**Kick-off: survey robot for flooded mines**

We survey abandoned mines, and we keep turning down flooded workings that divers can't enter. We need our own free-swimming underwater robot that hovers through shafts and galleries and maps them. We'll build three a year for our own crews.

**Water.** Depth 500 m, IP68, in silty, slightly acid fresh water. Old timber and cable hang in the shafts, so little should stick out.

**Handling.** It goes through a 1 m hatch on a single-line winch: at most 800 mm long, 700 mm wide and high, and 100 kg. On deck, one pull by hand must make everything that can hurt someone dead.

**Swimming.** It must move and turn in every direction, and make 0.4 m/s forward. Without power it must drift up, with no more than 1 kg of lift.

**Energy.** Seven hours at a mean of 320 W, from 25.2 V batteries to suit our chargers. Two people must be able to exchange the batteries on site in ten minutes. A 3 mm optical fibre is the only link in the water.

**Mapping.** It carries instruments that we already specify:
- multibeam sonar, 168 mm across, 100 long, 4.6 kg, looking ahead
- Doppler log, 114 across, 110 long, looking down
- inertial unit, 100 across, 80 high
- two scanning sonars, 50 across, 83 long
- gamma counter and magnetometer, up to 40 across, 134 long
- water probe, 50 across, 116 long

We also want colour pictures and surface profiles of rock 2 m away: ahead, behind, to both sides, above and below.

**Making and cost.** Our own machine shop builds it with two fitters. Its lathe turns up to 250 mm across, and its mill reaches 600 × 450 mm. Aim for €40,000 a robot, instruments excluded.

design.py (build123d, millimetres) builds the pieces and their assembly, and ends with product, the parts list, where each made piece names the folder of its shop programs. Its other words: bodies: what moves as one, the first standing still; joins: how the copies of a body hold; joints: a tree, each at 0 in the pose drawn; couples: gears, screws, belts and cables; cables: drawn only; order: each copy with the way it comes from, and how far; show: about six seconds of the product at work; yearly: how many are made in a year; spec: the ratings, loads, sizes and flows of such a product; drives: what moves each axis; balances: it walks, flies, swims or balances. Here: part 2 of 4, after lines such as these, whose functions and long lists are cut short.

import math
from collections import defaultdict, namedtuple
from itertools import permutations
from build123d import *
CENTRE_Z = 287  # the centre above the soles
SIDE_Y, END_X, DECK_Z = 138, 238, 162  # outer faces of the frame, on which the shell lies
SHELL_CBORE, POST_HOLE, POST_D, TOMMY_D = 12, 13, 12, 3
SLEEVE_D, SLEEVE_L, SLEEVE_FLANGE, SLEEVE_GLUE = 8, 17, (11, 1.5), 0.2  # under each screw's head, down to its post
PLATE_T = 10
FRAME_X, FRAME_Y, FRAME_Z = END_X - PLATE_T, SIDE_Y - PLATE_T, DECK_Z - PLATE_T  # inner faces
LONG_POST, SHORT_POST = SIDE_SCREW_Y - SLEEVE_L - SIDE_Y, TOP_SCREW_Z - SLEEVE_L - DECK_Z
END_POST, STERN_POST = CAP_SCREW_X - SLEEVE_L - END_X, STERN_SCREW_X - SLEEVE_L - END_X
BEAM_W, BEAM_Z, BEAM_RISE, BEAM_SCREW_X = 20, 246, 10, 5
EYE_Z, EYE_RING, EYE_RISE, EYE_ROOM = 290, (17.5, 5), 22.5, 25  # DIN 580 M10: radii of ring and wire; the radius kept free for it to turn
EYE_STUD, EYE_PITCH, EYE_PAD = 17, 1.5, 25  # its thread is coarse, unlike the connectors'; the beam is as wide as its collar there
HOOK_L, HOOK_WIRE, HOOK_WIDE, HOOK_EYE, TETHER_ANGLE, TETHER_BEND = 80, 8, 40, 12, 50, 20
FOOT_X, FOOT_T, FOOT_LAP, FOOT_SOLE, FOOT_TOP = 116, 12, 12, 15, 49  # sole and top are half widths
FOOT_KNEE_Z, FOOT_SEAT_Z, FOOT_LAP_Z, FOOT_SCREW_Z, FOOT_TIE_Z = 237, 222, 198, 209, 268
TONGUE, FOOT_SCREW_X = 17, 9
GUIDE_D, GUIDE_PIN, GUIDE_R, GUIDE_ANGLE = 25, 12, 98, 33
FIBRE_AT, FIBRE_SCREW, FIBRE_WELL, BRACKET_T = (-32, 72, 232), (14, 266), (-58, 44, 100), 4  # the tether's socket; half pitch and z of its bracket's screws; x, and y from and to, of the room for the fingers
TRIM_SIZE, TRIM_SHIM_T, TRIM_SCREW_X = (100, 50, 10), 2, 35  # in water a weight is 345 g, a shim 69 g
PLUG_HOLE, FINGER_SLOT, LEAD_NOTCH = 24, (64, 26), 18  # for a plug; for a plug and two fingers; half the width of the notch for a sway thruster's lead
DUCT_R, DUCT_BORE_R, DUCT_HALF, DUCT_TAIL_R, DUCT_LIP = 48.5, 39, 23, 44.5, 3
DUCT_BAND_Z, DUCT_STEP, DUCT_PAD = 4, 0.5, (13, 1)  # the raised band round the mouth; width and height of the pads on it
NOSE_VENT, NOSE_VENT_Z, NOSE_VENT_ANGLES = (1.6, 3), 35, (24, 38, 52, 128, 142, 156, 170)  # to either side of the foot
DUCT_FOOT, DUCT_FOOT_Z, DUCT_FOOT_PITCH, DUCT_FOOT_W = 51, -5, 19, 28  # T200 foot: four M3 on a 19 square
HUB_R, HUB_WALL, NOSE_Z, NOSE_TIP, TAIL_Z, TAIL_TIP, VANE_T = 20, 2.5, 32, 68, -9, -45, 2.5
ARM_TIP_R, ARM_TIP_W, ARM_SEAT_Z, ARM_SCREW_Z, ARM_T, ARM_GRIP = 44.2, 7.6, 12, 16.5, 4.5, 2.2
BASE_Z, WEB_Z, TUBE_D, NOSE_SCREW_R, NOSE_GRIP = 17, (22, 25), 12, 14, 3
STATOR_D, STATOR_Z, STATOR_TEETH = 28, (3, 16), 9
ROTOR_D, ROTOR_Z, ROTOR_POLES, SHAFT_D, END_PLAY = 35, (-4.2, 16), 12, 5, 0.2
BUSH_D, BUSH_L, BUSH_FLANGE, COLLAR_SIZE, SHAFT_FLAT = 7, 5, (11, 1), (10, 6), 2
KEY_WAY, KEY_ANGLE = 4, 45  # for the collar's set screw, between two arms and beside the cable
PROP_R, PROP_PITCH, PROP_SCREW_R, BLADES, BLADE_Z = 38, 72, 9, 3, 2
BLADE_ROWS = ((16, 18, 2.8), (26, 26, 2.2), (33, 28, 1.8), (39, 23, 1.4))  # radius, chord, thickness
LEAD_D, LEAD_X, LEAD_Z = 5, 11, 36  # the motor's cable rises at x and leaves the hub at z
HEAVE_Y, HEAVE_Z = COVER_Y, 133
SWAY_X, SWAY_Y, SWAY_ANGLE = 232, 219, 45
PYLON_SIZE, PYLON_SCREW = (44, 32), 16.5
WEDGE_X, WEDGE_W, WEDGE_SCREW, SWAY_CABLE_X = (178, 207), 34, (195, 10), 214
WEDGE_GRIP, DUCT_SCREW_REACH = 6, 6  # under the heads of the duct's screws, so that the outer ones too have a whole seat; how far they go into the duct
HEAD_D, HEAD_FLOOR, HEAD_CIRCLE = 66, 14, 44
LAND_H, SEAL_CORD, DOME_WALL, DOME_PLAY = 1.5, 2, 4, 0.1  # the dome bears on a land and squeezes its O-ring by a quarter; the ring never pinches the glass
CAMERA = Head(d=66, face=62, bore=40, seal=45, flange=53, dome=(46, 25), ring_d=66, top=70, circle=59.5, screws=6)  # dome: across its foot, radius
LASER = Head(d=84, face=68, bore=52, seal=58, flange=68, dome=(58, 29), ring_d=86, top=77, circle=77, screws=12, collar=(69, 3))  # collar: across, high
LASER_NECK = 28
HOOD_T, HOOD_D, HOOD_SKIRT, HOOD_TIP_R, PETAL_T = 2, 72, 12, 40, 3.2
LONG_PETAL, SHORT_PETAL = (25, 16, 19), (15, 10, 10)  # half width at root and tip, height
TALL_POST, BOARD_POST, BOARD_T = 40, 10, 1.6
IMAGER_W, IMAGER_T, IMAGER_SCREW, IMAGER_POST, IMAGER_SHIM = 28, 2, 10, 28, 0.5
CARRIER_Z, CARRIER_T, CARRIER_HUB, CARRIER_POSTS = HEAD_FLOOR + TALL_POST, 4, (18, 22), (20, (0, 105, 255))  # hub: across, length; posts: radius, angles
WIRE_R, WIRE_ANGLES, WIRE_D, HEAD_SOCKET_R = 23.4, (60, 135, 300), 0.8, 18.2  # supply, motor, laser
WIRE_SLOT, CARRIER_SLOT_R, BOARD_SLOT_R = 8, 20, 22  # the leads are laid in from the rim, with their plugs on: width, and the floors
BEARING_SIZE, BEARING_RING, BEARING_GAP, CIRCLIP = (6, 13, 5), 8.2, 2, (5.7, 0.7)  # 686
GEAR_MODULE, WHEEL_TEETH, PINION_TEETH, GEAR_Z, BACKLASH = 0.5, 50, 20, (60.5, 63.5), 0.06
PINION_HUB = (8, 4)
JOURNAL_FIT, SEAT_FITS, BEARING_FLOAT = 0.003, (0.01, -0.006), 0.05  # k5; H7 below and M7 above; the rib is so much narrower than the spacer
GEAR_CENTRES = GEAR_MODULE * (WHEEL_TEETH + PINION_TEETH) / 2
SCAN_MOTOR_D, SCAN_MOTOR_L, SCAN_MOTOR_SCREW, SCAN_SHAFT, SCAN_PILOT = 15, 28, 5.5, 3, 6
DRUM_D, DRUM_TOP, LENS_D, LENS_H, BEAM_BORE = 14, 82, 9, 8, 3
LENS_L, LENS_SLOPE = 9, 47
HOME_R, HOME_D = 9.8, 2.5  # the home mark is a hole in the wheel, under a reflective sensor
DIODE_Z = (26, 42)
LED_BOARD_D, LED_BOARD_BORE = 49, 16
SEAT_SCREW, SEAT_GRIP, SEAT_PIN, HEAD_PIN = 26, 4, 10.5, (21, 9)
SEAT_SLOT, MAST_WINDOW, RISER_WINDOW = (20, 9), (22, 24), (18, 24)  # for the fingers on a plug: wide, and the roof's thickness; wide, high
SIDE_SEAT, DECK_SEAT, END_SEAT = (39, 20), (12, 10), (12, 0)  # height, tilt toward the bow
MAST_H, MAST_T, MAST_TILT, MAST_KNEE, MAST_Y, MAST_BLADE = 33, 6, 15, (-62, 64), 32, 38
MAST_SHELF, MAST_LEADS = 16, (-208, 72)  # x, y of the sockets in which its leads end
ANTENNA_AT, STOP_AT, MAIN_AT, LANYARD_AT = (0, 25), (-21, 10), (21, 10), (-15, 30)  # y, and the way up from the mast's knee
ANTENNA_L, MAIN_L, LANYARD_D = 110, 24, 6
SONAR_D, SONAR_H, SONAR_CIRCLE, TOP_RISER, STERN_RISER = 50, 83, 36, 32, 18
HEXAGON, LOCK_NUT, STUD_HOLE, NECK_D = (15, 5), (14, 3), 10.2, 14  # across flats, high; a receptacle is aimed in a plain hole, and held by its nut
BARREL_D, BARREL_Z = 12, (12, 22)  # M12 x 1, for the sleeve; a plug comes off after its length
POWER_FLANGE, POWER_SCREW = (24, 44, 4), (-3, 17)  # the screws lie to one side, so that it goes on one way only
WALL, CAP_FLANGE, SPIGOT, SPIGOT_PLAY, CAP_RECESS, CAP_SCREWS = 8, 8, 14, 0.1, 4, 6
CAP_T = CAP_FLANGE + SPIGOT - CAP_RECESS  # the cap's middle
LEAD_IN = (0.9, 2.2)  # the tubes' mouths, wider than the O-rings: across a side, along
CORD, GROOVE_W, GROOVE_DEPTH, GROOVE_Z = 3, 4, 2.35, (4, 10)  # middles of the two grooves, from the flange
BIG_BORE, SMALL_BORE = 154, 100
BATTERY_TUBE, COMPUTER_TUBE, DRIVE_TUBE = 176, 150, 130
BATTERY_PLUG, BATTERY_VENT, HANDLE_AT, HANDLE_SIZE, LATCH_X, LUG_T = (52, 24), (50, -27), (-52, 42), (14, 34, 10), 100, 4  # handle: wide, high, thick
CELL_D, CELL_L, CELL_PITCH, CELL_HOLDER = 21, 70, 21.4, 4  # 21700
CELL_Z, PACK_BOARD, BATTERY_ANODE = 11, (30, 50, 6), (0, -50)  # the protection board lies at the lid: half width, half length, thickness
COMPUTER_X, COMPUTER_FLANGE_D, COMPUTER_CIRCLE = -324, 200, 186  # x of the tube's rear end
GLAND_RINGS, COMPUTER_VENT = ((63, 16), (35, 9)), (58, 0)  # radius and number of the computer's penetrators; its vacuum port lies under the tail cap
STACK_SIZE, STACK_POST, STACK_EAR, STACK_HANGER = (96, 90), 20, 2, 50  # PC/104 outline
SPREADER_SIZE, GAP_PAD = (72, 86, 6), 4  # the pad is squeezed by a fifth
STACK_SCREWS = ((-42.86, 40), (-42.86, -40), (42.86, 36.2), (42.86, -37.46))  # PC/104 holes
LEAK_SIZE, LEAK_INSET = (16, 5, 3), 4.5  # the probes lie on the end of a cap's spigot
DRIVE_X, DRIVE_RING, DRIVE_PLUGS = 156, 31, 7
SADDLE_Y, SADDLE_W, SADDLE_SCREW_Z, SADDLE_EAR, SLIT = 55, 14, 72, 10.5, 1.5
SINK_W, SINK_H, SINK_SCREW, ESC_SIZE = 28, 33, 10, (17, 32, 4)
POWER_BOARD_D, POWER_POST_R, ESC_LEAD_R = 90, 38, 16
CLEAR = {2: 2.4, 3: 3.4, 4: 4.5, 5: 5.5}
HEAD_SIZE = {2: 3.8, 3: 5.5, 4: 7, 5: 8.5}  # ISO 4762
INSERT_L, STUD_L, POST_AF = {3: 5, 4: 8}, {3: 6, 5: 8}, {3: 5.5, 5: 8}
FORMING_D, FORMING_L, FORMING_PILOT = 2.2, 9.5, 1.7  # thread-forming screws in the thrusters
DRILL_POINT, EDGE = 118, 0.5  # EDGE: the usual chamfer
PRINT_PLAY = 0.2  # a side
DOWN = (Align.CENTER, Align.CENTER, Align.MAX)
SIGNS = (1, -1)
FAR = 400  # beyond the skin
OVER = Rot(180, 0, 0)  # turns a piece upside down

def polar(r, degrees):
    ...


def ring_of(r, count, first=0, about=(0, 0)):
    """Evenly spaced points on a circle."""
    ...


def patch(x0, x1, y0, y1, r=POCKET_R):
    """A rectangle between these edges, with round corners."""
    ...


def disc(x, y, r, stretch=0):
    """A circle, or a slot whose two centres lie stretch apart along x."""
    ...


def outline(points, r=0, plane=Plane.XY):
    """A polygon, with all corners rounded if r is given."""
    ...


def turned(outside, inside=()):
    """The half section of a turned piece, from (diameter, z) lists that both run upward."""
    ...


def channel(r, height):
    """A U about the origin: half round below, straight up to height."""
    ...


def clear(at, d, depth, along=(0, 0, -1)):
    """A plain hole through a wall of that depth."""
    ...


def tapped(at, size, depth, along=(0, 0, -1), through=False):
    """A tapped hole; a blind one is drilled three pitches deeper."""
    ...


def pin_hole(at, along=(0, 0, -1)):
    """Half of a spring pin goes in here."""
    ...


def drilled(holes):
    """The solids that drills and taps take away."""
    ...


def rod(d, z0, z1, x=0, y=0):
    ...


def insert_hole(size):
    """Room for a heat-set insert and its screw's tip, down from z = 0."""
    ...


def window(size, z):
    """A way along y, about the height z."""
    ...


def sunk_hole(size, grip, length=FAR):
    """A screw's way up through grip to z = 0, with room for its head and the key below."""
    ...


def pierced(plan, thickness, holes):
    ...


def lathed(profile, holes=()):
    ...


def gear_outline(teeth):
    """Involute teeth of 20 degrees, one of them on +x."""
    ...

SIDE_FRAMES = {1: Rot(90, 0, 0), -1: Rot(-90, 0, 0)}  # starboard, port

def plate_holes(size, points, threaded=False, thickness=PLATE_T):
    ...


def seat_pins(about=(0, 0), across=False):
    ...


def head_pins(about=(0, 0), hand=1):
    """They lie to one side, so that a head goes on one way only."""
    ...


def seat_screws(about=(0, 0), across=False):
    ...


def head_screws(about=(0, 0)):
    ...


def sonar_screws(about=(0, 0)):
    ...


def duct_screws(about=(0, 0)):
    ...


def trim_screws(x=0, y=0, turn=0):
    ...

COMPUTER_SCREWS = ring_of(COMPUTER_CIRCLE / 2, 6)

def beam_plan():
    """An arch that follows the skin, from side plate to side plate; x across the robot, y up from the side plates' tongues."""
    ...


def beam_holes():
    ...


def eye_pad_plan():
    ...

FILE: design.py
def make_lifting_beam():
    """Cut by water jet from thicker plate, and milled down on both faces, except for the pad under the eye's collar."""
    with BuildPart() as beam:
        extrude(beam_plan(), BEAM_W)
        extrude(Pos(0, 0, (BEAM_W - EYE_PAD) / 2) * eye_pad_plan(), EYE_PAD)
        add(drilled(beam_holes()), mode=Mode.SUBTRACT)
    return beam.part


def make_fibre_bracket():
    """Hangs on the beam's aft face. The tether's socket slides into the fork of its shelf, and stands on z = 0."""
    wall, half, top = -FIBRE_AT[0] - BEAM_W / 2, FIBRE_SCREW[0] + 7, FIBRE_SCREW[1] - FIBRE_AT[2]
    with BuildPart() as bracket:
        extrude(patch(-12, wall, -half, half, 3), -PLATE_T)
        extrude(Plane.YZ.offset(wall) * patch(-half, half, -PLATE_T / 2, top + 7, 3), -BRACKET_T)
        extrude(disc(-STUD_HOLE, 0, STUD_HOLE / 2 + PRINT_PLAY / 2, 2 * STUD_HOLE), -PLATE_T, mode=Mode.SUBTRACT)
        add(drilled(clear((wall, s * FIBRE_SCREW[0], top), CLEAR[4], BRACKET_T, (-1, 0, 0)) for s in SIGNS), mode=Mode.SUBTRACT)
    return bracket.part


def foot_plan():
    """y up from the sole, z inward from the side plate's outer face."""
    knee, seat = CENTRE_Z - FOOT_KNEE_Z, CENTRE_Z - FOOT_SEAT_Z
    side = [(FOOT_SOLE, 0), (FOOT_TOP, knee), (FOOT_TOP, seat)]
    return outline([*side, *((-x, y) for x, y in side[::-1])], 4)


def foot_lap_plan():
    return patch(-TONGUE, TONGUE, CENTRE_Z - FOOT_SEAT_Z - FOOT_LAP, CENTRE_Z - FOOT_LAP_Z, 3)


def foot_outline():
    with BuildSketch() as sketch:
        add([foot_plan(), foot_lap_plan()])
        fillet([v for v in sketch.vertices() if abs(abs(v.X) - TONGUE) + abs(v.Y + FOOT_SEAT_Z - CENTRE_Z) < 0.01], 7)
    return sketch.sketch


def foot_holes():
    top = PLATE_T + FOOT_LAP
    return [clear((s * FOOT_SCREW_X, CENTRE_Z - FOOT_SCREW_Z, top), CLEAR[5], FOOT_LAP) for s in SIGNS] + [clear((s * FOOT_SOLE, CENTRE_Z - FOOT_TIE_Z, FOOT_T), 3.5, FOOT_T) for s in SIGNS]


def make_foot():
    """The side plate's tongue stands on its shoulder, and is screwed to its lap."""
    with BuildPart() as foot:
        extrude(foot_outline(), FOOT_T)
        extrude(patch(-FAR, FAR, CENTRE_Z - FOOT_SEAT_Z, FAR, 0), PLATE_T, mode=Mode.SUBTRACT)
        extrude(Pos(0, 0, PLATE_T) * foot_lap_plan(), FOOT_LAP)
        add(drilled(foot_holes()), mode=Mode.SUBTRACT)
    return foot.part


def guide_profile():
    """Four of these carry the batteries; the pins stand in the side plates."""
    pin = GUIDE_PIN - 0.1
    half = [(GUIDE_D, FRAME_Y - 1.2), (GUIDE_D - 2, FRAME_Y - 0.2), (pin, FRAME_Y - 0.2), (pin, SIDE_Y - 2), (pin - 2, SIDE_Y - 1)]
    return [*((d, -z) for d, z in half[::-1]), *half], []


def make_battery_guide():
    return lathed(guide_profile())


def post_profile(length):
    return [(POST_D - 2 * EDGE, 0), (POST_D, EDGE), (POST_D, length - EDGE), (POST_D - 2 * EDGE, length)], []


def post_holes(length):
    """A thread in each end, and a cross hole for the pin that holds the post while it is screwed on."""
    return [tapped((0, 0, 0), 5, 12, (0, 0, 1)), tapped((0, 0, length), 5, 12), clear((POST_D / 2, 0, length / 2), TOMMY_D, POST_D, (-1, 0, 0))]


def make_long_post():
    return lathed(post_profile(LONG_POST), post_holes(LONG_POST))


def make_short_post():
    return lathed(post_profile(SHORT_POST), post_holes(SHORT_POST))


def make_end_post():
    return lathed(post_profile(END_POST), post_holes(END_POST))


def make_stern_post():
    return lathed(post_profile(STERN_POST), post_holes(STERN_POST))


def shell_sleeve_profile():
    """It is bonded into a panel, and carries the screw's pull from head to post, so that the foam bears none; z = 0 lies under the head."""
    flange, t = SLEEVE_FLANGE
    return [(SLEEVE_D - 2 * EDGE, -SLEEVE_L), (SLEEVE_D, EDGE - SLEEVE_L), (SLEEVE_D, -t), (flange, -t), (flange, 0)], [(CLEAR[5], -SLEEVE_L), (CLEAR[5], 0)]


def make_shell_sleeve():
    return lathed(shell_sleeve_profile())


def trim_plan():
    return patch(-TRIM_SIZE[0] / 2, TRIM_SIZE[0] / 2, -TRIM_SIZE[1] / 2, TRIM_SIZE[1] / 2, 5)


def trim_holes(thickness):
    return plate_holes(5, trim_screws(), thickness=thickness)


def make_trim_weight():
    return pierced(trim_plan(), TRIM_SIZE[2], trim_holes(TRIM_SIZE[2]))


def make_trim_shim():
    return pierced(trim_plan(), TRIM_SHIM_T, trim_holes(TRIM_SHIM_T))


# ================================================================ thrusters, of sintered nylon
ARMS = [Rot(0, 0, 90 * k) for k in range(4)]
FOOT_FACE = Plane((DUCT_FOOT, 0, DUCT_FOOT_Z), (0, 1, 0), (1, 0, 0)).location  # z points away from the duct
ARM_SCREW = Plane((ARM_TIP_R + ARM_GRIP, 0, ARM_SCREW_Z), (0, 1, 0), (1, 0, 0)).location
HUB_BORE = 2 * (HUB_R - HUB_WALL)
NOSE_SCREWS = ring_of(NOSE_SCREW_R, 2, 90)
PROP_SCREWS = ring_of(PROP_SCREW_R, 2, 90)
KEY_TURN = Rot(0, 0, KEY_ANGLE)


def duct_section():
    """A foil with a bell mouth."""
    lip = DUCT_R - DUCT_LIP
    with BuildSketch(Plane.XZ) as section:
        with BuildLine():
            Polyline((DUCT_R - DUCT_STEP, DUCT_BAND_Z), (DUCT_R, DUCT_BAND_Z + DUCT_STEP), (DUCT_R, DUCT_HALF - DUCT_LIP))
            TangentArc((DUCT_R, DUCT_HALF - DUCT_LIP), (lip, DUCT_HALF), tangent=(0, 1))
            TangentArc((DUCT_BORE_R, 10), (lip, DUCT_HALF), tangent=(0, 1))
            Line((DUCT_BORE_R, 10), (DUCT_BORE_R, -8))
            TangentArc((DUCT_BORE_R, -8), (DUCT_TAIL_R - DUCT_LIP, -DUCT_HALF), tangent=(0, -1))
            Line((DUCT_TAIL_R - DUCT_LIP, -DUCT_HALF), (DUCT_TAIL_R, -DUCT_HALF))
            TangentArc((DUCT_R - DUCT_STEP, DUCT_BAND_Z), (DUCT_TAIL_R, -DUCT_HALF), tangent=(0, -1))
        make_face()
    return section.sketch


def ogive(r, base, shoulder, tip):
    """The half section of a cone: straight from base to shoulder, then an arc to a small flat."""
    with BuildSketch(Plane.XZ) as section:
        with BuildLine():
            Polyline((2, tip), (0, tip), (0, base), (r, base), (r, shoulder))
            TangentArc((r, shoulder), (2, tip), tangent=(0, tip - base))
        make_face()
    return section.sketch


def make_duct():
    with BuildPart() as duct:
        revolve(duct_section(), Axis.Z)
        extrude(FOOT_FACE * patch(-DUCT_FOOT_W / 2, DUCT_FOOT_W / 2, -DUCT_FOOT_W / 2, DUCT_FOOT_W / 2, 6), DUCT_BORE_R + 2 - DUCT_FOOT)
        pad = Plane.YZ.offset(DUCT_R + DUCT_PAD[1]) * patch(-DUCT_PAD[0] / 2, DUCT_PAD[0] / 2, DUCT_BAND_Z + 1, DUCT_HALF - DUCT_LIP, 1)
        for arm in ARMS:
            extrude(arm * pad, -DUCT_LIP)
        revolve(ogive(HUB_R, TAIL_Z, TAIL_Z - 4, TAIL_TIP), Axis.Z)
        vane = Plane.YZ.offset(HUB_R - 4) * Pos(0, (TAIL_Z - DUCT_HALF) / 2) * Rot(0, 0, 90) * disc(0, 0, VANE_T / 2, 8)
        for arm in ARMS:
            extrude(arm * Rot(0, 0, 45) * vane, DUCT_BORE_R - HUB_R + 7)
        revolve(ogive(HUB_R - HUB_WALL, TAIL_Z, TAIL_Z - 4, TAIL_TIP + 5), Axis.Z, mode=Mode.SUBTRACT)
        for arm in ARMS:
            extrude(arm * Pos(0, 0, ARM_SEAT_Z) * patch(HUB_R, ARM_TIP_R + 0.05, -ARM_TIP_W / 2 - PRINT_PLAY, ARM_TIP_W / 2 + PRINT_PLAY, 0), DUCT_HALF, mode=Mode.SUBTRACT)
            add([arm * ARM_SCREW * hole for hole in (rod(CLEAR[2], -ARM_GRIP - 1, 0), rod(5, 0, 5))], mode=Mode.SUBTRACT)
        add([FOOT_FACE * Pos(x, y) * insert_hole(3) for x, y in duct_screws()], mode=Mode.SUBTRACT)
    return duct.part


def lead_slot(bottom, top):
    """The way for the motor's cable."""
    return extrude(Plane.YZ.offset(LEAD_X) * patch(-LEAD_D / 2 - 0.5, LEAD_D / 2 + 0.5, bottom, top, 2), HUB_R, mode=Mode.PRIVATE)


def make_motor_base():
    """Four arms, and the tube that carries the stator outside and the two bushes inside; its bore is reamed."""
    seat, web = TUBE_D - 0.1, WEB_Z
    with BuildPart() as base:
        outside = [(seat, BUSH_FLANGE[1]), (seat, STATOR_Z[1]), (seat + 3, STATOR_Z[1]), (seat + 3, web[0]), (HUB_BORE, web[0]), (HUB_BORE, BASE_Z), (2 * HUB_R, BASE_Z), (2 * HUB_R, NOSE_Z), (HUB_BORE, NOSE_Z), (HUB_BORE, web[1])]
        revolve(turned(outside, [(BUSH_D, BUSH_FLANGE[1]), (BUSH_D, web[1])]), Axis.Z)
        for arm in ARMS:
            rows = ((HUB_R - 2, BASE_Z + 5, 4.5), (DUCT_BORE_R, ARM_SCREW_Z, 3.5))
            loft([arm * (Plane.YZ.offset(x) * Pos(0, z) * Rot(0, 0, 90) * disc(0, 0, ARM_T / 2, stretch)) for x, z, stretch in rows], ruled=True)
            extrude(arm * Pos(0, 0, ARM_SEAT_Z) * patch(DUCT_BORE_R - 1, ARM_TIP_R, -ARM_TIP_W / 2, ARM_TIP_W / 2, 0), 2 * (ARM_SCREW_Z - ARM_SEAT_Z))
        add([rod(8, web[1], NOSE_Z, x, y) for x, y in NOSE_SCREWS])
        add([arm * ARM_SCREW * rod(FORMING_PILOT, -FORMING_L - 1, 0) for arm in ARMS], mode=Mode.SUBTRACT)
        add([rod(FORMING_PILOT, web[0], NOSE_Z, x, y) for x, y in NOSE_SCREWS], mode=Mode.SUBTRACT)
        add([rod(LEAD_D + 2, *web, LEAD_X + 0.5), lead_slot(web[1] + 2, NOSE_TIP)], mode=Mode.SUBTRACT)
        extrude(KEY_TURN * (Plane.YZ.offset(LEAD_X) * patch(-KEY_WAY / 2, KEY_WAY / 2, web[1] + 2, NOSE_TIP, 1)), HUB_R, mode=Mode.SUBTRACT)
    return base.part


def make_nose_cone():
    with BuildPart() as cone:
        with BuildSketch(Plane.XZ):
            with Locations((0, NOSE_Z + 6)):
                Ellipse(HUB_R, NOSE_TIP - NOSE_Z - 6)
            add(patch(0, HUB_R, NOSE_Z + 6, NOSE_TIP, 0), mode=Mode.INTERSECT)
            add(patch(0, HUB_R, NOSE_Z, NOSE_Z + 6, 0))
        revolve(axis=Axis.Z)
        revolve(ogive(HUB_R - HUB_WALL, NOSE_Z, NOSE_Z + 6, NOSE_TIP - 4), Axis.Z, mode=Mode.SUBTRACT)
        add([rod(8, NOSE_Z, NOSE_Z + 15, x, y * 0.95) for x, y in NOSE_SCREWS])
        add([rod(7.6, NOSE_Z + 15, NOSE_Z + 21, x, y * 0.8) for x, y in NOSE_SCREWS])
        for x, y in NOSE_SCREWS:
            add([rod(CLEAR[2], NOSE_Z, NOSE_Z + NOSE_GRIP, x, y), rod(5, NOSE_Z + NOSE_GRIP, NOSE_TIP, x, y)], mode=Mode.SUBTRACT)
        add(lead_slot(BASE_Z, LEAD_Z + LEAD_D / 2 + 0.5), mode=Mode.SUBTRACT)
        with BuildSketch(Plane.YZ.offset(HUB_R - 2 * HUB_WALL), mode=Mode.PRIVATE) as vent:
            with Locations((0, NOSE_VENT_Z)):
                SlotOverall(NOSE_VENT[1], NOSE_VENT[0], rotation=90)
        for angle in NOSE_VENT_ANGLES:
            extrude([Rot(0, 0, s * angle) * vent.sketch.face() for s in SIGNS], 3 * HUB_WALL, mode=Mode.SUBTRACT)
    return cone.part


def propeller(hand):
    """The hub slides over the rotor. Each section of a blade lies on the helix of its radius."""
    floor = ROTOR_Z[0] - HUB_WALL
    with BuildPart() as prop:
        for k in range(BLADES):
            slopes = [hand * math.degrees(math.atan(PROP_PITCH / (math.tau * r))) for r, _, _ in BLADE_ROWS]
            loft([Rot(0, 0, 360 * k / BLADES) * (Plane.YZ.offset(r) * Pos(0, BLADE_Z) * Rot(0, 0, slope) * disc(0, 0, t / 2, chord - t)) for (r, chord, t), slope in zip(BLADE_ROWS, slopes)])
        Cylinder(PROP_R, 2 * DUCT_HALF, mode=Mode.INTERSECT)
        add(rod(2 * HUB_R, floor, ROTOR_Z[1]))
        add([rod(ROTOR_D + 2 * PRINT_PLAY, *ROTOR_Z), *(rod(CLEAR[3], floor, 0, x, y) for x, y in PROP_SCREWS)], mode=Mode.SUBTRACT)
    return prop.part


def make_right_propeller():
    return propeller(1)


def make_left_propeller():
    return propeller(-1)


def make_stator():
    """Nine wound teeth under a waterproof coat."""
    low, high = STATOR_Z
    with BuildPart() as stator:
        add(rod(TUBE_D + 4, low, high))
        for k in range(STATOR_TEETH):
            extrude(Rot(0, 0, 360 * k / STATOR_TEETH) * (Plane.YZ.offset(TUBE_D / 2 + 1) * patch(-2.4, 2.4, low, high, 2)), STATOR_D / 2 - TUBE_D / 2 - 2.5)
            revolve(Rot(0, 0, 360 * k / STATOR_TEETH - 16) * (Plane.XZ * patch(STATOR_D / 2 - 2, STATOR_D / 2, low + 1, high - 1, 0)), Axis.Z, 32)
        add(rod(TUBE_D, low, high), mode=Mode.SUBTRACT)
    return stator.part


def make_rotor():
    """A steel bell with its magnets and shaft."""
    low, high = ROTOR_Z
    with BuildPart() as rotor:
        add(rod(ROTOR_D, low, high))
        add(rod(ROTOR_D - 2, -END_PLAY, high), mode=Mode.SUBTRACT)
        for k in range(ROTOR_POLES):
            revolve(Rot(0, 0, 360 * k / ROTOR_POLES) * (Plane.XZ * patch(STATOR_D / 2 + 0.5, ROTOR_D / 2 - 0.5, *STATOR_Z, 0)), Axis.Z, 24)
        add(rod(SHAFT_D - 0.05, low, NOSE_Z + 1))
        extrude(KEY_TURN * Pos(0, 0, WEB_Z[1] + 2) * patch(SHAFT_FLAT, SHAFT_D, -SHAFT_D, SHAFT_D, 0), 4, mode=Mode.SUBTRACT)
        add([rod(3, low, -END_PLAY, x, y) for x, y in PROP_SCREWS], mode=Mode.SUBTRACT)
    return rotor.part


def make_bush():
    flange, t = BUSH_FLANGE
    return lathed(([(BUSH_D - 0.6, t - BUSH_L), (BUSH_D, t - BUSH_L + EDGE), (BUSH_D, 0), (flange, 0), (flange, t)], [(SHAFT_D, t - BUSH_L), (SHAFT_D, t)]))


def make_shaft_collar():
    d, h = COLLAR_SIZE
    return lathed(([(d, 0), (d, h)], [(SHAFT_D, 0), (SHAFT_D, h)]), [clear((d / 2, 0, h / 2), 3, d / 2, (-1, 0, 0))])


def make_heave_pylon():
    """z = 0 lies on the side plate, the duct's foot on the far end."""
    length = HEAVE_Y - DUCT_FOOT - SIDE_Y
    with BuildPart() as pylon:
        extrude(patch(-PYLON_SIZE[0] / 2, PYLON_SIZE[0] / 2, -PYLON_SIZE[1] / 2, PYLON_SIZE[1] / 2, 8), length)
        add([Pos(x, y, length) * hole for x, y in duct_screws() for hole in sunk_hole(3, PLATE_T)], mode=Mode.SUBTRACT)
        add([Pos(s * PYLON_SCREW, 0) * OVER * insert_hole(4) for s in SIGNS], mode=Mode.SUBTRACT)
    return pylon.part


def thruster_at(origin, nose, foot):
    return Plane(origin, foot, nose).location


def sway_place(end):
    x, y = polar(1, SWAY_ANGLE)
    return thruster_at((end * SWAY_X, -SWAY_Y, 0), (end * x, y, 0), (-end * y, x, 0))


def wedge_place(end):
    return SIDE_FRAMES[1] * Pos(end * WEDGE_SCREW[0], 0, SIDE_Y) * Rot(0, 0, 90 - 90 * end)


def make_sway_wedge():
    """z = 0 lies on the side plate, the duct's foot on the slope."""
    slope = wedge_place(1).inverse() * sway_place(1) * FOOT_FACE * OVER
    with BuildPart() as wedge:
        extrude(patch(WEDGE_X[0] - WEDGE_SCREW[0], WEDGE_X[1] - WEDGE_SCREW[0], -WEDGE_W / 2, WEDGE_W / 2, 3), SWAY_Y - SIDE_Y)
        split(bisect_by=Plane(slope), keep=Keep.BOTTOM)
        add([slope * Pos(x, y) * hole for x, y in duct_screws() for hole in sunk_hole(3, WEDGE_GRIP)], mode=Mode.SUBTRACT)
        add([Pos(0, s * WEDGE_SCREW[1]) * OVER * insert_hole(4) for s in SIGNS], mode=Mode.SUBTRACT)
    return wedge.part


# ================================================================ cameras and laser heads
IMAGER_POSTS = [(s * IMAGER_SCREW, -s * IMAGER_SCREW) for s in SIGNS]
LASER_POSTS = [polar(CARRIER_POSTS[0], angle) for angle in CARRIER_POSTS[1]]
MOTOR_SCREWS = ring_of(SCAN_MOTOR_SCREW, 2, 90, (-GEAR_CENTRES, 0))
CARRIER_TOP, GEAR_W = CARRIER_Z + CARRIER_T, GEAR_Z[1] - GEAR_Z[0]
BEARING_Z = (CARRIER_TOP - 2 * BEARING_SIZE[2] - BEARING_GAP, CARRIER_TOP - BEARING_SIZE[2])  # their undersides


def ring_screws(head):
    return ring_of(head.circle / 2, head.screws)


def pot_profile(head):
    land = head.face + LAND_H
    flare = [(HEAD_D, LASER_NECK), (head.d, LASER_NECK + (head.d - HEAD_D) / 2)] if head.d > HEAD_D else []
    outside = [(HEAD_D - 2 * EDGE, 0), (HEAD_D, EDGE), *flare, (head.d, head.face - EDGE), (head.d - 2 * EDGE, head.face), (head.seal, head.face), (head.seal, land)]
    return outside, [(0, 0), (0, HEAD_FLOOR), (head.bore, HEAD_FLOOR), (head.bore, land - EDGE), (head.bore + 2 * EDGE, land)]


def pot_holes(head):
    return [
        clear((0, 0, 0), STUD_HOLE, HEAD_FLOOR, (0, 0, 1)),
        *(tapped((x, y, 0), 4, 8.5, (0, 0, 1)) for x, y in head_screws()),
        *(pin_hole((x, y, 0), (0, 0, 1)) for x, y in head_pins()),
        *(tapped((x, y, head.face), 3, 9) for x, y in ring_screws(head)),
        *(tapped((x, y, HEAD_FLOOR), 3, 7) for x, y in (IMAGER_POSTS if head is CAMERA else LASER_POSTS)),
    ]


def make_camera_pot():
    return lathed(pot_profile(CAMERA), pot_holes(CAMERA))


def make_laser_pot():
    return lathed(pot_profile(LASER), pot_holes(LASER))


def ring_profile(head):
    h, step, recess, mouth = head.top - head.face, LAND_H + DOME_WALL + DOME_PLAY, head.flange + 0.2, head.dome[0] + 1
    outside = [(head.ring_d - 2 * EDGE, 0), (head.ring_d, EDGE), (head.ring_d, h - EDGE), (head.ring_d - 2 * EDGE, h)]
    if head.collar:
        d, high = head.collar
        outside += [(d, h), (d, h + high - EDGE), (d - 2 * EDGE, h + high)]
    return outside, [(recess + 0.6, 0), (recess, 0.3), (recess, step), (mouth, step), (mouth, outside[-1][1])]


def ring_holes(head):
    return plate_holes(3, ring_screws(head), thickness=head.top - head.face)


def make_camera_ring():
    return lathed(ring_profile(CAMERA), ring_holes(CAMERA))


def make_laser_ring():
    return lathed(ring_profile(LASER), ring_holes(LASER))


def dome(head):
    """Ground glass, with a flange."""
    across, r = head.dome
    centre = DOME_WALL - math.sqrt(r**2 - across**2 / 4)
    with BuildPart() as glass:
        with BuildSketch(Plane.XZ):
            with Locations((0, centre)):
                Circle(r)
            add(patch(0, FAR, DOME_WALL, FAR, 0), mode=Mode.INTERSECT)
            add(outline([(0, 0), (head.flange / 2, 0), (head.flange / 2, DOME_WALL - EDGE), (head.flange / 2 - EDGE, DOME_WALL), (0, DOME_WALL)]))
            add(Pos(0, centre) * Rot(0, 0, 180) * channel(r - DOME_WALL, r), mode=Mode.SUBTRACT)
        revolve(axis=Axis.Z)
    return glass.part


def make_camera_dome():
    return dome(CAMERA)


def make_laser_dome():
    return dome(LASER)


def make_camera_hood():
    """A skirt round the ring, and four petals that guard the dome; z = 0 lies on the ring."""
    height, root = LONG_PETAL[2], HOOD_D / 2 - PETAL_T
    with BuildPart() as hood:
        for turn, (wide, narrow, tall) in ((90, LONG_PETAL), (0, SHORT_PETAL)):
            with BuildSketch(Plane.XZ.rotated((0, 0, turn))) as petal:
                add(outline([(-wide, 0), (wide, 0), (narrow, tall), (-narrow, tall)]))
                fillet(petal.vertices().group_by(Axis.Y)[-1], 5)
            extrude(amount=HOOD_D, both=True)
        revolve(outline([(root, 0), (HOOD_D / 2, 0), (HOOD_TIP_R, height), (HOOD_TIP_R - PETAL_T, height)], plane=Plane.XZ), Axis.Z, mode=Mode.INTERSECT)
        bore, mouth = CAMERA.ring_d + 2 * PRINT_PLAY, CAMERA.dome[0] + 3
        revolve(turned([(HOOD_D, -HOOD_SKIRT), (HOOD_D, HOOD_T)], [(bore + 1, -HOOD_SKIRT), (bore, 1 - HOOD_SKIRT), (bore, 0), (mouth, 0), (mouth, HOOD_T)]), Axis.Z)
        add([rod(CLEAR[3], 0, HOOD_T, x, y) for x, y in ring_screws(CAMERA)], mode=Mode.SUBTRACT)
    return hood.part


def make_imager():
    """A board camera with a fish-eye lens; z = 0 lies on its posts."""
    with BuildPart() as imager:
        extrude(patch(-IMAGER_W / 2, IMAGER_W / 2, -IMAGER_W / 2, IMAGER_W / 2, 4), IMAGER_T)
        extrude(patch(-6.5, 6.5, -6.5, 6.5, 1), -12)
        revolve(turned([(14, IMAGER_T), (14, 11), (18, 13), (18, 16), (12, 18)]), Axis.Z)
        add([rod(3.2, 0, IMAGER_T, x, y) for x, y in IMAGER_POSTS], mode=Mode.SUBTRACT)
    return imager.part


def carrier_profile():
    """The upper bearing is pressed in against the rib, and the lower one slides in; the laser is bonded in below. z = 0 lies on the posts."""
    hub, length = CARRIER_HUB
    (bore, tight), d = (BEARING_SIZE[1] + fit for fit in SEAT_FITS), LASER.bore - 1
    rib = [BEARING_Z[0] + BEARING_SIZE[2] + BEARING_FLOAT - CARRIER_Z, BEARING_Z[1] - CARRIER_Z]
    outside = [(hub - 2 * EDGE, -length), (hub, EDGE - length), (hub, 0), (d - 2 * EDGE, 0), (d, EDGE), (d, CARRIER_T - EDGE), (d - 2 * EDGE, CARRIER_T)]
    return outside, [(bore + 0.6, -length), (bore, 0.3 - length), (bore, rib[0]), (bore - 1.5, rib[0]), (bore - 1.5, rib[1]), (tight, rib[1]), (tight, CARRIER_T - 0.3), (tight + 0.6, CARRIER_T)]


def carrier_holes():
    return [
        *plate_holes(3, LASER_POSTS, thickness=CARRIER_T),
        *plate_holes(2, MOTOR_SCREWS, thickness=CARRIER_T),
        clear((-GEAR_CENTRES, 0, CARRIER_T), SCAN_PILOT, CARRIER_T),
    ]


def wire_slots(floor, r):
    """Open to the rim, with corners of that radius."""
    return [Rot(0, 0, angle) * patch(floor, LASER.bore / 2 + WIRE_SLOT, -WIRE_SLOT / 2, WIRE_SLOT / 2, r) for angle in WIRE_ANGLES]


def make_scanner_carrier():
    with BuildPart() as carrier:
        add(lathed(carrier_profile(), carrier_holes()))
        extrude([slot.face() for slot in wire_slots(CARRIER_SLOT_R, 3)], CARRIER_T, mode=Mode.SUBTRACT)
    return carrier.part


def spindle_profile(wheel_d=GEAR_MODULE * (WHEEL_TEETH + 2)):
    """The beam passes up its bore to the line lens in the drum. z = 0 is the pot's foot."""
    journal, (groove, clip) = BEARING_SIZE[0] + JOURNAL_FIT, CIRCLIP
    foot, seat = BEARING_Z[0] - 2.5, DRUM_TOP - LENS_H
    outside = [
        (journal - 0.6, foot), (journal, foot + 0.3), (journal, BEARING_Z[0] - clip - 0.1), (groove, BEARING_Z[0] - clip - 0.1), (groove, BEARING_Z[0]), (journal, BEARING_Z[0]),
        (journal, CARRIER_TOP), (8, CARRIER_TOP), (8, GEAR_Z[0]), (wheel_d, GEAR_Z[0]), (wheel_d, GEAR_Z[1]), (DRUM_D, GEAR_Z[1]), (DRUM_D, DRUM_TOP - EDGE), (DRUM_D - 2 * EDGE, DRUM_TOP),
    ]
    return outside, [(BEAM_BORE, foot), (BEAM_BORE, seat), (LENS_D + 0.1, seat), (LENS_D + 0.1, DRUM_TOP)]


def spindle_holes():
    return [clear((HOME_R, 0, GEAR_Z[1]), HOME_D, GEAR_W)]


def make_scanner_spindle():
    with BuildPart() as spindle:
        revolve(turned(*spindle_profile(DRUM_D + 2)), Axis.Z)
        with BuildSketch(Plane.XY.offset(GEAR_Z[0])):
            add(gear_outline(WHEEL_TEETH))
            Circle(BEAM_BORE / 2, mode=Mode.SUBTRACT)
        extrude(amount=GEAR_W)
        add(drilled(spindle_holes()), mode=Mode.SUBTRACT)
    return spindle.part


PINION_SCREW = Pos(PINION_HUB[0] / 2, 0, GEAR_W + PINION_HUB[1] / 2) * Rot(0, 90, 0)
PINION_PHASE = Rot(0, 0, 180 + 180 / PINION_TEETH)  # a gap faces the wheel, the set screw faces outward

def pinion_holes():
    return [tapped(tuple(PINION_SCREW.position), 2, (PINION_HUB[0] - SCAN_SHAFT) / 2 + 0.4, (-1, 0, 0), through=True)]


def make_scanner_pinion():
    with BuildPart() as pinion:
        extrude(gear_outline(PINION_TEETH), GEAR_W)
        add(rod(PINION_HUB[0], GEAR_W, GEAR_W + PINION_HUB[1]))
        Hole(SCAN_SHAFT / 2)
        add(drilled(pinion_holes()), mode=Mode.SUBTRACT)
    return pinion.part


def make_scanner_motor():
    """z = 0 is its face."""
    with BuildPart() as motor:
        add([rod(SCAN_MOTOR_D, -SCAN_MOTOR_L, 0), rod(SCAN_PILOT - 0.05, 0, 2)])
        add([rod(SCAN_SHAFT + 0.05, -4, 2), *(rod(2, -3.5, 0, 0, s * SCAN_MOTOR_SCREW) for s in SIGNS)], mode=Mode.SUBTRACT)
    return motor.part


def make_scanner_motor_shaft():
    top = GEAR_Z[1] + PINION_HUB[1] - CARRIER_Z
    with BuildPart() as shaft:
        add(rod(SCAN_SHAFT - 0.02, -4, top))
        extrude(Pos(0, 0, top) * patch(1, SCAN_SHAFT, -SCAN_SHAFT, SCAN_SHAFT, 0), -8, mode=Mode.SUBTRACT)
    return shaft.part


def make_laser_diode():
    return lathed(([(BEARING_SIZE[1] - 0.1, DIODE_Z[0]), (BEARING_SIZE[1] - 0.1, DIODE_Z[1] - EDGE), (BEARING_SIZE[1] - 1, DIODE_Z[1])], []))


def make_line_lens():
    """A Powell lens: a glass rod whose roof faces the laser. In glass of index 1.8 the beam spreads 23 degrees each way, and leaves the flat end at 45."""
    eaves = LENS_D * math.tan(math.radians(LENS_SLOPE))
    with BuildPart() as lens:
        add(rod(LENS_D, 0, LENS_L))
        extrude(outline([(0, 0), (LENS_D, eaves), (-LENS_D, eaves)], plane=Plane.XZ), LENS_D, both=True, mode=Mode.INTERSECT)
    return lens.part


def make_projector_board():
    with BuildPart() as board:
        add(rod(LED_BOARD_D, 0, BOARD_T))
        add([rod(LED_BOARD_BORE, 0, BOARD_T), *(rod(3.2, 0, BOARD_T, x, y) for x, y in LASER_POSTS)], mode=Mode.SUBTRACT)
        extrude([slot.face() for slot in wire_slots(BOARD_SLOT_R, 1)], BOARD_T, mode=Mode.SUBTRACT)
    return board.part


def seat_top(size):
    return Pos(0, 0, size[0]) * Rot(0, size[1], 0)


def seat_holes(size, across=False):
    """For the pins of the head above and of the plate below."""
    top = seat_top(size)
    down = tuple((top * Pos(0, 0, -1)).position - top.position)
    return [*(pin_hole(tuple((top * Pos(x, y)).position), down) for x, y in head_pins()), *(pin_hole((x, y, 0), (0, 0, 1)) for x, y in seat_pins(across=across))]


def seat(size, across=False):
    """Tilts a head along the skin's normal. The head is screwed on from below before the seat goes on its plate. across: the seat's own screws lie along x."""
    top = seat_top(size)
    with BuildPart() as block:
        add(rod(HEAD_D, 0, 2 * size[0]))
        split(bisect_by=Plane(top), keep=Keep.BOTTOM)
        add(top * rod(PLUG_HOLE, -FAR, 1), mode=Mode.SUBTRACT)
        if size[0] > BARREL_Z[1]:  # the plug's sleeve lies within the seat, and two fingers reach it through the plate
            wide, roof = SEAT_SLOT
            extrude(top * (Plane.YZ * patch(-wide / 2, wide / 2, -HEAD_D, -roof, 4)), HEAD_D, both=True, mode=Mode.SUBTRACT)
        add([top * Pos(x, y) * hole for x, y in head_screws() for hole in sunk_hole(4, SEAT_GRIP)], mode=Mode.SUBTRACT)
        add([Pos(x, y) * OVER * insert_hole(4) for x, y in seat_screws(across=across)], mode=Mode.SUBTRACT)
        add(drilled(seat_holes(size, across)), mode=Mode.SUBTRACT)
    return block.part


def make_side_seat():
    return seat(SIDE_SEAT)


def make_deck_seat():
    return seat(DECK_SEAT)


def make_end_seat():
    return seat(END_SEAT, across=True)


def mast_socket(at):
    """A place on the mast's leaning blade; z points aft and up."""
    return Pos(MAST_KNEE[0], at[0], MAST_KNEE[1]) * Rot(0, MAST_TILT, 0) * Pos(0, 0, at[1]) * Rot(0, -90, 0)


MAST_SOCKETS = [mast_socket(at) for at in (ANTENNA_AT, STOP_AT, MAIN_AT)]
LEAD_SOCKETS = {name: Pos(MAST_LEADS[0], s * MAST_LEADS[1], FRAME_Z) * OVER for name, s in (("antenna", 1), ("stop switch", -1))}


def mast_holes():
    return [*(pin_hole((x, y, MAST_H)) for x, y in head_pins()), *(pin_hole((x, y, 0), (0, 0, 1)) for x, y in head_pins(hand=-1))]


def make_mast():
    """Lifts the top laser head, and carries the antenna, the stop switch and the main switch behind it, each in a plain hole."""
    (knee_x, knee_z), shelf = MAST_KNEE, MAST_H - MAST_SHELF
    side = [(-20, shelf), (knee_x, shelf), (knee_x, knee_z), (knee_x + MAST_T, knee_z), (knee_x + MAST_T, MAST_H), (-20, MAST_H)]
    with BuildPart() as mast:
        extrude(outline(side, plane=Plane.XZ), MAST_Y, both=True)
        with BuildSketch(Plane(mast_socket((0, 0)))) as blade:
            add(patch(0, MAST_BLADE, -MAST_Y, MAST_Y, 0))
            fillet(blade.vertices().group_by(Axis.X)[-1], 14)
        extrude(amount=-MAST_T)
        extrude(outline([(knee_x + 4, MAST_H), (-HEAD_D / 2 - 3, MAST_H), (knee_x + 4, knee_z + 8)], plane=Plane.XZ), 2, both=True)
        add(rod(HEAD_D, 0, MAST_H))
        add([rod(PLUG_HOLE, 0, MAST_H), *(rod(CLEAR[4], 0, MAST_H, x, y) for x, y in head_screws())], mode=Mode.SUBTRACT)
        add([place * rod(STUD_HOLE + PRINT_PLAY, -MAST_T, 0) for place in MAST_SOCKETS], mode=Mode.SUBTRACT)
        add(mast_socket(LANYARD_AT) * rod(LANYARD_D + 2 * PRINT_PLAY, -MAST_T, 0), mode=Mode.SUBTRACT)
        add([window(MAST_WINDOW, MAST_H / 2), *drilled(mast_holes())], mode=Mode.SUBTRACT)
    return mast.part


def riser(height):
    with BuildPart() as block:
        add(rod(SONAR_D, 0, height))
        add([rod(PLUG_HOLE, 0, height), *(rod(CLEAR[4], 0, height, x, y) for x, y in sonar_screws())], mode=Mode.SUBTRACT)
        if height > BARREL_Z[1]:
            add(window(RISER_WINDOW, height / 2), mode=Mode.SUBTRACT)
    return block.part


def make_top_riser():
    return riser(TOP_RISER)


def make_stern_riser():
    return riser(STERN_RISER)


# ================================================================ dry housings, for 60 bar
# A cap's outer face is its z = 0, and its spigot points down.
def flange_screws(bore):
    return ring_of((bore + WALL) / 2, CAP_SCREWS, 30)


def tube_profile(bore, length, flange=()):
    d, mouth, lead = bore + 2 * WALL, bore + 2 * LEAD_IN[0], LEAD_IN[1]
    return [(d - 2 * EDGE, 0), (d, EDGE), *flange, (d, length - EDGE), (d - 2 * EDGE, length)], [(mouth, 0), (bore, lead), (bore, length - lead), (mouth, length)]


def tube_holes(bore, length):
    return [tapped((x, y, z), 4, 10, (0, 0, way)) for x, y in flange_screws(bore) for z, way in ((0, 1), (length, -1))]


def make_battery_tube():
    return lathed(tube_profile(BIG_BORE, BATTERY_TUBE), tube_holes(BIG_BORE, BATTERY_TUBE))


def make_drive_tube():
    return lathed(tube_profile(SMALL_BORE, DRIVE_TUBE), tube_holes(SMALL_BORE, DRIVE_TUBE))


COMPUTER_SEAT = -FRAME_X - COMPUTER_X  # where its flange lies on the stern bulkhead


def computer_tube_profile():
    d, top = BIG_BORE + 2 * WALL, COMPUTER_SEAT + CAP_FLANGE
    return tube_profile(BIG_BORE, COMPUTER_TUBE, [(d, COMPUTER_SEAT), (COMPUTER_FLANGE_D, COMPUTER_SEAT), (COMPUTER_FLANGE_D, top - EDGE), (COMPUTER_FLANGE_D - 2 * EDGE, top), (d, top)])


def computer_tube_holes():
    return tube_holes(BIG_BORE, COMPUTER_TUBE) + [clear((x, y, COMPUTER_SEAT + CAP_FLANGE), CLEAR[5], CAP_FLANGE) for x, y in COMPUTER_SCREWS]


def make_computer_tube():
    return lathed(computer_tube_profile(), computer_tube_holes())


def cap_profile(bore, recessed=True):
    """Two grooves for O-rings of 3 mm, squeezed by a fifth."""
    d, spigot, tip, recess = bore + 2 * WALL, bore - SPIGOT_PLAY, -CAP_FLANGE - SPIGOT, bore - 2 * WALL
    grooves = []
    for z in GROOVE_Z[::-1]:
        low, high = -CAP_FLANGE - z - GROOVE_W / 2, -CAP_FLANGE - z + GROOVE_W / 2
        grooves += [(spigot, low), (spigot - 2 * GROOVE_DEPTH, low), (spigot - 2 * GROOVE_DEPTH, high), (spigot, high)]
    outside = [(spigot - 2 * EDGE, tip), (spigot, tip + EDGE), *grooves, (spigot, -CAP_FLANGE), (d - 2 * EDGE, -CAP_FLANGE), (d, EDGE - CAP_FLANGE), (d, -1), (d - 2, 0)]
    return outside, [(recess, tip), (recess, -CAP_T), (0, -CAP_T), (0, 0)] if recessed else []


def cap_holes(bore, ports=(), inside=(), outside=(), plain=(), thickness=CAP_T):
    """ports are tapped through, and plain ones only drilled; the screws' holes inside and outside are blind. All are (size, x, y)."""
    return [
        *(clear((x, y, 0), CLEAR[4], CAP_FLANGE) for x, y in flange_screws(bore)),
        *(tapped((x, y, 0), size, thickness, through=True) for size, x, y in ports),
        *(clear((x, y, 0), size, thickness) for size, x, y in plain),
        *(tapped((x, y, -thickness), size, 2 * size + 1.5, (0, 0, 1)) for size, x, y in inside),
        *(tapped((x, y, 0), size, 2 * size) for size, x, y in outside),
    ]


PACK_SCREWS = [(s * 2 * CELL_PITCH, 0) for s in SIGNS]  # in the places of two cells that are left out
HANDLE_SCREWS = [(HANDLE_AT[0], s * HANDLE_AT[1]) for s in SIGNS]
POWER_SCREWS = [(POWER_SCREW[0], s * POWER_SCREW[1]) for s in SIGNS]
COMPUTER_PORTS = [at for r, count in GLAND_RINGS for at in ring_of(r, count, 90 + 180 / count)]
DRIVE_PORTS, DRIVE_SUPPLY, DRIVE_VENT = ring_of(DRIVE_RING, DRIVE_PLUGS, 180), 0, 3  # the other five take receptacles
SINK_SCREWS = ring_of(SINK_SCREW, 2, 45)
POWER_POSTS = [polar(POWER_POST_R, 360 * k / DRIVE_PLUGS) for k in (0, 2, 5)]
CAP_HOLES = {
    "battery lid": cap_holes(
        BIG_BORE, [(10, *BATTERY_VENT)], [(4, *at) for at in PACK_SCREWS],
        [*((5, *at) for at in (*HANDLE_SCREWS, BATTERY_ANODE)), *((4, BATTERY_PLUG[0] + x, BATTERY_PLUG[1] + y) for x, y in POWER_SCREWS)], [(16, *BATTERY_PLUG)],
    ),
    "blind cap": cap_holes(BIG_BORE),
    "vent cap": cap_holes(BIG_BORE, [(10, *COMPUTER_VENT)]),
    "connector cap": cap_holes(BIG_BORE, [(10, *at) for at in COMPUTER_PORTS], [(3, *at) for at in STACK_SCREWS], thickness=CAP_FLANGE + SPIGOT),
    "drive cap": cap_holes(
        SMALL_BORE, [(16, *DRIVE_PORTS[DRIVE_SUPPLY]), (10, *DRIVE_PORTS[DRIVE_VENT])], [*((4, *at) for at in ring_of(SINK_SCREW, 2, 90)), *((3, *at) for at in POWER_POSTS)],
        [(5, 0, 0)], [(STUD_HOLE, *at) for k, at in enumerate(DRIVE_PORTS) if k not in (DRIVE_SUPPLY, DRIVE_VENT)],
    ),
}


def make_battery_lid():
    return lathed(cap_profile(BIG_BORE), CAP_HOLES["battery lid"])


def make_blind_cap():
    return lathed(cap_profile(BIG_BORE), CAP_HOLES["blind cap"])


def make_vent_cap():
    return lathed(cap_profile(BIG_BORE), CAP_HOLES["vent cap"])


def make_connector_cap():
    """It has no recess, because its many ports weaken it."""
    return lathed(cap_profile(BIG_BORE, recessed=False), CAP_HOLES["connector cap"])


def make_drive_cap():
    return lathed(cap_profile(SMALL_BORE), CAP_HOLES["drive cap"])


LUG_SCREWS = [at for at in flange_screws(BIG_BORE) if at[0] > 1]


def lug_plan():
    """Shares two screws of the lid, and is latched to a post beside the battery."""
    x, y = LUG_SCREWS[0]
    side = [(x - 5, y + 5), (x + 4, y + 5), (x + 5, y - 12), (LATCH_X + 8, 8)]
    return outline([*side, *((u, -v) for u, v in side[::-1])], 4)


def lug_holes():
    return plate_holes(4, LUG_SCREWS, thickness=LUG_T) + plate_holes(5, [(LATCH_X, 0)], thickness=LUG_T)


def make_battery_lug():
    return pierced(lug_plan(), LUG_T, lug_holes())


def make_battery_handle():
    wide, high, thick = HANDLE_SIZE
    half = HANDLE_AT[1]
    with BuildPart() as handle:
        with BuildSketch(Plane.YZ):
            add(patch(-half - 8, half + 8, -high, high, 12))
            add([patch(8 - half, half - 8, -high, high - thick, 6), patch(-FAR, FAR, -FAR, 0, 0)], mode=Mode.SUBTRACT)
        extrude(amount=wide / 2, both=True)
        add([Pos(0, s * half) * OVER * hole for s in SIGNS for hole in sunk_hole(5, 12)], mode=Mode.SUBTRACT)
    return handle.part


def make_battery_pack():
    """Seventy cells in two layers between holders, with the protection board next to the lid and its connector. z = 0 lies on the lid's floor."""
    lattice = [(CELL_PITCH * (i + j / 2), CELL_PITCH * j * math.sin(math.pi / 3)) for i in range(-3, 4) for j in range(-3, 4) if abs(i + j) < 4]
    cells = [at for at in lattice if min(math.dist(at, screw) for screw in PACK_SCREWS) > 1]
    wide, long, thick = PACK_BOARD
    with BuildPart() as pack:
        add([rod(CELL_D, CELL_Z, CELL_Z + 2 * CELL_L, x, y) for x, y in cells])
        add([rod(BIG_BORE - 0.6, z, z + CELL_HOLDER) for z in (CELL_Z + k * (CELL_L - CELL_HOLDER / 2) for k in range(3))])
        add([rod(12, 0, CELL_Z, x, y) for x, y in PACK_SCREWS])
        extrude(Pos(0, 0, CELL_Z) * patch(-wide, wide, -long, long, 4), -thick)
        add([Pos(x, y) * OVER * hole for x, y in PACK_SCREWS for hole in sunk_hole(4, 8)], mode=Mode.SUBTRACT)
    return pack.part


def stack_card(thickness, blocks=()):
    """A card of PC/104 outline, with what stands on it as blocks (x from and to, y from and to, height)."""
    with BuildPart() as card:
        extrude(patch(-STACK_SIZE[0] / 2, STACK_SIZE[0] / 2, -STACK_SIZE[1] / 2, STACK_SIZE[1] / 2, 3), thickness)
        add([rod(3.2, 0, thickness, x, y) for x, y in STACK_SCREWS], mode=Mode.SUBTRACT)
        for *edges, height in blocks:
            extrude(Pos(0, 0, thickness) * patch(*edges, 1), height)
    return card.part


def make_computer():
    """Its heat spreader, below, lies on the gap pad."""
    with BuildPart() as computer:
        add(stack_card(STACK_EAR, [(-36, 36, -43, 43, 12), (-34, -4, 28, 42, 17), (4, 34, 28, 42, 17), (-30, 30, -30, 0, 15)]))
        extrude(spreader_plan(), -SPREADER_SIZE[2])
    return computer.part


def spreader_plan():
    return patch(-SPREADER_SIZE[0] / 2, SPREADER_SIZE[0] / 2, -SPREADER_SIZE[1] / 2, SPREADER_SIZE[1] / 2, 1)


def make_gap_pad():
    with BuildPart() as pad:
        extrude(spreader_plan(), GAP_PAD)
    return pad.part


def make_network_card():
    return stack_card(BOARD_T, [(-34, 34, 30, 43, 9), (-34, 34, -43, -30, 9), (-12, 12, -12, 12, 6), (18, 46, -7, 7, 10)])


def make_converter_card():
    return stack_card(BOARD_T, [(-30, 30, -34, 3, 13), (-30, 0, 10, 36, 11), (6, 32, 10, 36, 11)])


def make_leak_probe():
    wide, long, thick = LEAK_SIZE
    with BuildPart() as probe:
        extrude(patch(-wide / 2, wide / 2, -long / 2, long / 2, 1), thick)
    return probe.part


def make_supervisor_board():
    return stack_card(BOARD_T)


def make_power_board():
    with BuildPart() as board:
        add(rod(POWER_BOARD_D, 0, BOARD_T))
        add([rod(3.2, 0, BOARD_T, x, y) for x, y in POWER_POSTS], mode=Mode.SUBTRACT)
        add([rod(4.4, 0, BOARD_T, -DRIVE_RING, s * 7) for s in SIGNS], mode=Mode.SUBTRACT)  # the battery's leads
        add([rod(2.2, 0, BOARD_T, x, y) for s in SIGNS for x, y in ring_of(ESC_LEAD_R + 3 * s, 4, 45)], mode=Mode.SUBTRACT)  # the speed controllers' leads
    return board.part


def sink_plan():
    return patch(-SINK_W / 2, SINK_W / 2, -SINK_W / 2, SINK_W / 2, 3)


def sink_holes():
    return plate_holes(4, SINK_SCREWS, thickness=SINK_H)


def make_heat_sink():
    """A speed controller is bonded to each side; the foot gives their heat to the cap and the water."""
    return pierced(sink_plan(), SINK_H, sink_holes())


def make_speed_controller():
    wide, long, thick = ESC_SIZE
    with BuildPart() as controller:
        extrude(patch(-wide / 2, wide / 2, -long / 2, long / 2, 1), thick)
    return controller.part


def make_saddle():
    """A slit collar for the drive housing, whose axis is z. Its foot lies at +x; the upper screw draws the slit shut."""
    r, half = SMALL_BORE / 2 + WALL, SADDLE_SCREW_Z + 7
    with BuildPart() as block:
        with BuildSketch():
            add([patch(-SADDLE_EAR, FRAME_X - DRIVE_X, -half, half, 2), disc(0, 0, r + WALL)])
            add([disc(0, 0, r), patch(-SLIT / 2, SLIT / 2, 0, FAR, 0)], mode=Mode.SUBTRACT)
        extrude(amount=SADDLE_W / 2, both=True)
        add(drilled(clear((-SADDLE_EAR, s * SADDLE_SCREW_Z, 0), CLEAR[5], FAR, (1, 0, 0)) for s in SIGNS), mode=Mode.SUBTRACT)
    return block.part


# ================================================================ bought parts
def key_socket(across_flats, top, depth):
    with BuildSketch(Plane.XY.offset(top)) as hexagon:
        RegularPolygon(across_flats / 2, 6, major_radius=False)
    return Solid.extrude(hexagon.sketch.face(), (0, 0, -depth))


def shank(size, length):
    return [(0.77 * size, -length), (size, 0.12 * size - length), (size, 0)]


def cap_screw(size, length):
    head = HEAD_SIZE[size]
    with BuildPart() as screw:
        revolve(turned([*shank(size, length), (head, 0), (head, 0.9 * size), (head - 0.17 * size, size)]), Axis.Z)
        add(key_socket({2: 1.5, 3: 2.5, 4: 3, 5: 4}[size], size, 0.55 * size), mode=Mode.SUBTRACT)
    return screw.part


def button_screw(size, length):
    head, high = 1.9 * size, 0.55 * size
    with BuildPart() as screw:
        revolve(turned([*shank(size, length), (head, 0), (head, 0.15 * high), (0.9 * head, 0.4 * high), (0.7 * head, 0.75 * high), (0.4 * head, high)]), Axis.Z)
        add(key_socket({3: 2, 5: 3}[size], high, 0.6 * high), mode=Mode.SUBTRACT)
    return screw.part


def make_forming_screw():
    with BuildPart() as screw:
        revolve(turned([(0.4, -FORMING_L), (FORMING_D, 1.8 - FORMING_L), (FORMING_D, 0), (4.2, 0), (4.2, 1), (2.8, 1.8)]), Axis.Z)
        with Locations(Pos(0, 0, 1.8), Pos(0, 0, 1.8) * Rot(0, 0, 90)):
            Box(2.2, 0.5, 1, align=DOWN, mode=Mode.SUBTRACT)
    return screw.part


def set_screw(size, length):
    with BuildPart() as screw:
        revolve(turned(shank(size, length)), Axis.Z)
        add(key_socket({2: 0.9, 3: 1.5}[size], 0, 1.2), mode=Mode.SUBTRACT)
    return screw.part


def sleeve(d, bore, low, high):
    return lathed(([(d, low), (d, high)], [(bore, low), (bore, high)]))


def make_bearing_outer_ring():
    _, d, wide = BEARING_SIZE
    return lathed(([(d - 0.6, 0), (d, 0.3), (d, wide - 0.3), (d - 0.6, wide)], [(BEARING_RING + 0.4, 0), (BEARING_RING + 0.4, wide)]))


def make_bearing_inner_ring():
    bore, _, wide = BEARING_SIZE
    return lathed(([(BEARING_RING, 0), (BEARING_RING, wide)], [(bore + 0.4, 0), (bore, 0.2), (bore, wide - 0.2), (bore + 0.4, wide)]))


def insert(size):
    return sleeve(size + 1, size, -INSERT_L[size], 0)


def standoff(size, length):
    """A hexagon standoff with a stud below and a thread above."""
    with BuildPart() as pillar:
        add(key_socket(POST_AF[size], length, length))
        revolve(turned(shank(size, STUD_L[size])), Axis.Z)
        add(rod(size, length - 2 * size, length), mode=Mode.SUBTRACT)
    return pillar.part


def o_ring(bore, cord):
    with BuildPart() as ring:
        Torus((bore + cord) / 2, cord / 2)
    return ring.part


def make_circlip():
    groove, t = CIRCLIP
    with BuildPart() as clip:
        with BuildSketch():
            add([disc(-0.25, 0, groove / 2 + 1.05), *(patch(1.7, 5.1, s * 0.75, s * 3, 0.6) for s in SIGNS)])
            add([disc(0, 0, groove / 2), patch(0, FAR, -0.75, 0.75, 0), *(disc(3.9, s * 1.9, 0.6) for s in SIGNS)], mode=Mode.SUBTRACT)
        extrude(amount=t)
    return clip.part


def make_eye_bolt():
    with BuildPart() as bolt:
        revolve(turned([*shank(10, EYE_STUD), (25, 0), (25, 3.4), (5.6, 7.5)]), Axis.Z)
        with Locations(Location((0, 0, EYE_RISE), (90, 0, 0))):
            Torus(*EYE_RING)
    return bolt.part


def hook_arcs():
    """The middle of the snap hook's wire round its wide and its narrow end; z = 0 lies inside the wide end."""
    big, small = (HOOK_WIDE - HOOK_WIRE) / 2, (HOOK_EYE + HOOK_WIRE) / 2
    low, high = big - HOOK_WIRE / 2, HOOK_L - 1.5 * HOOK_WIRE - small
    lean = math.degrees(math.asin((big - small) / (high - low)))
    with BuildLine(Plane.XZ) as arcs:
        CenterArc((0, low), big, 180 - lean, 180 + 2 * lean)
        CenterArc((0, high), small, lean, 180 - 2 * lean)
    return arcs.edges().sort_by(Axis.Z)


def bent_wire(*edges):
    way = Wire(edges)
    with BuildPart() as piece:
        sweep(Plane(way @ 0, z_dir=way % 0) * disc(0, 0, HOOK_WIRE / 2), way)
    return piece.part


def make_snap_hook():
    wide, narrow = hook_arcs()
    return bent_wire(narrow, Edge.make_line(narrow @ 1, wide @ 0), wide)


def make_snap_hook_gate():
    """Its rivet and spring are left out"""
    wide, narrow = hook_arcs()
    return bent_wire(Edge.make_line(wide @ 1, narrow @ 0))
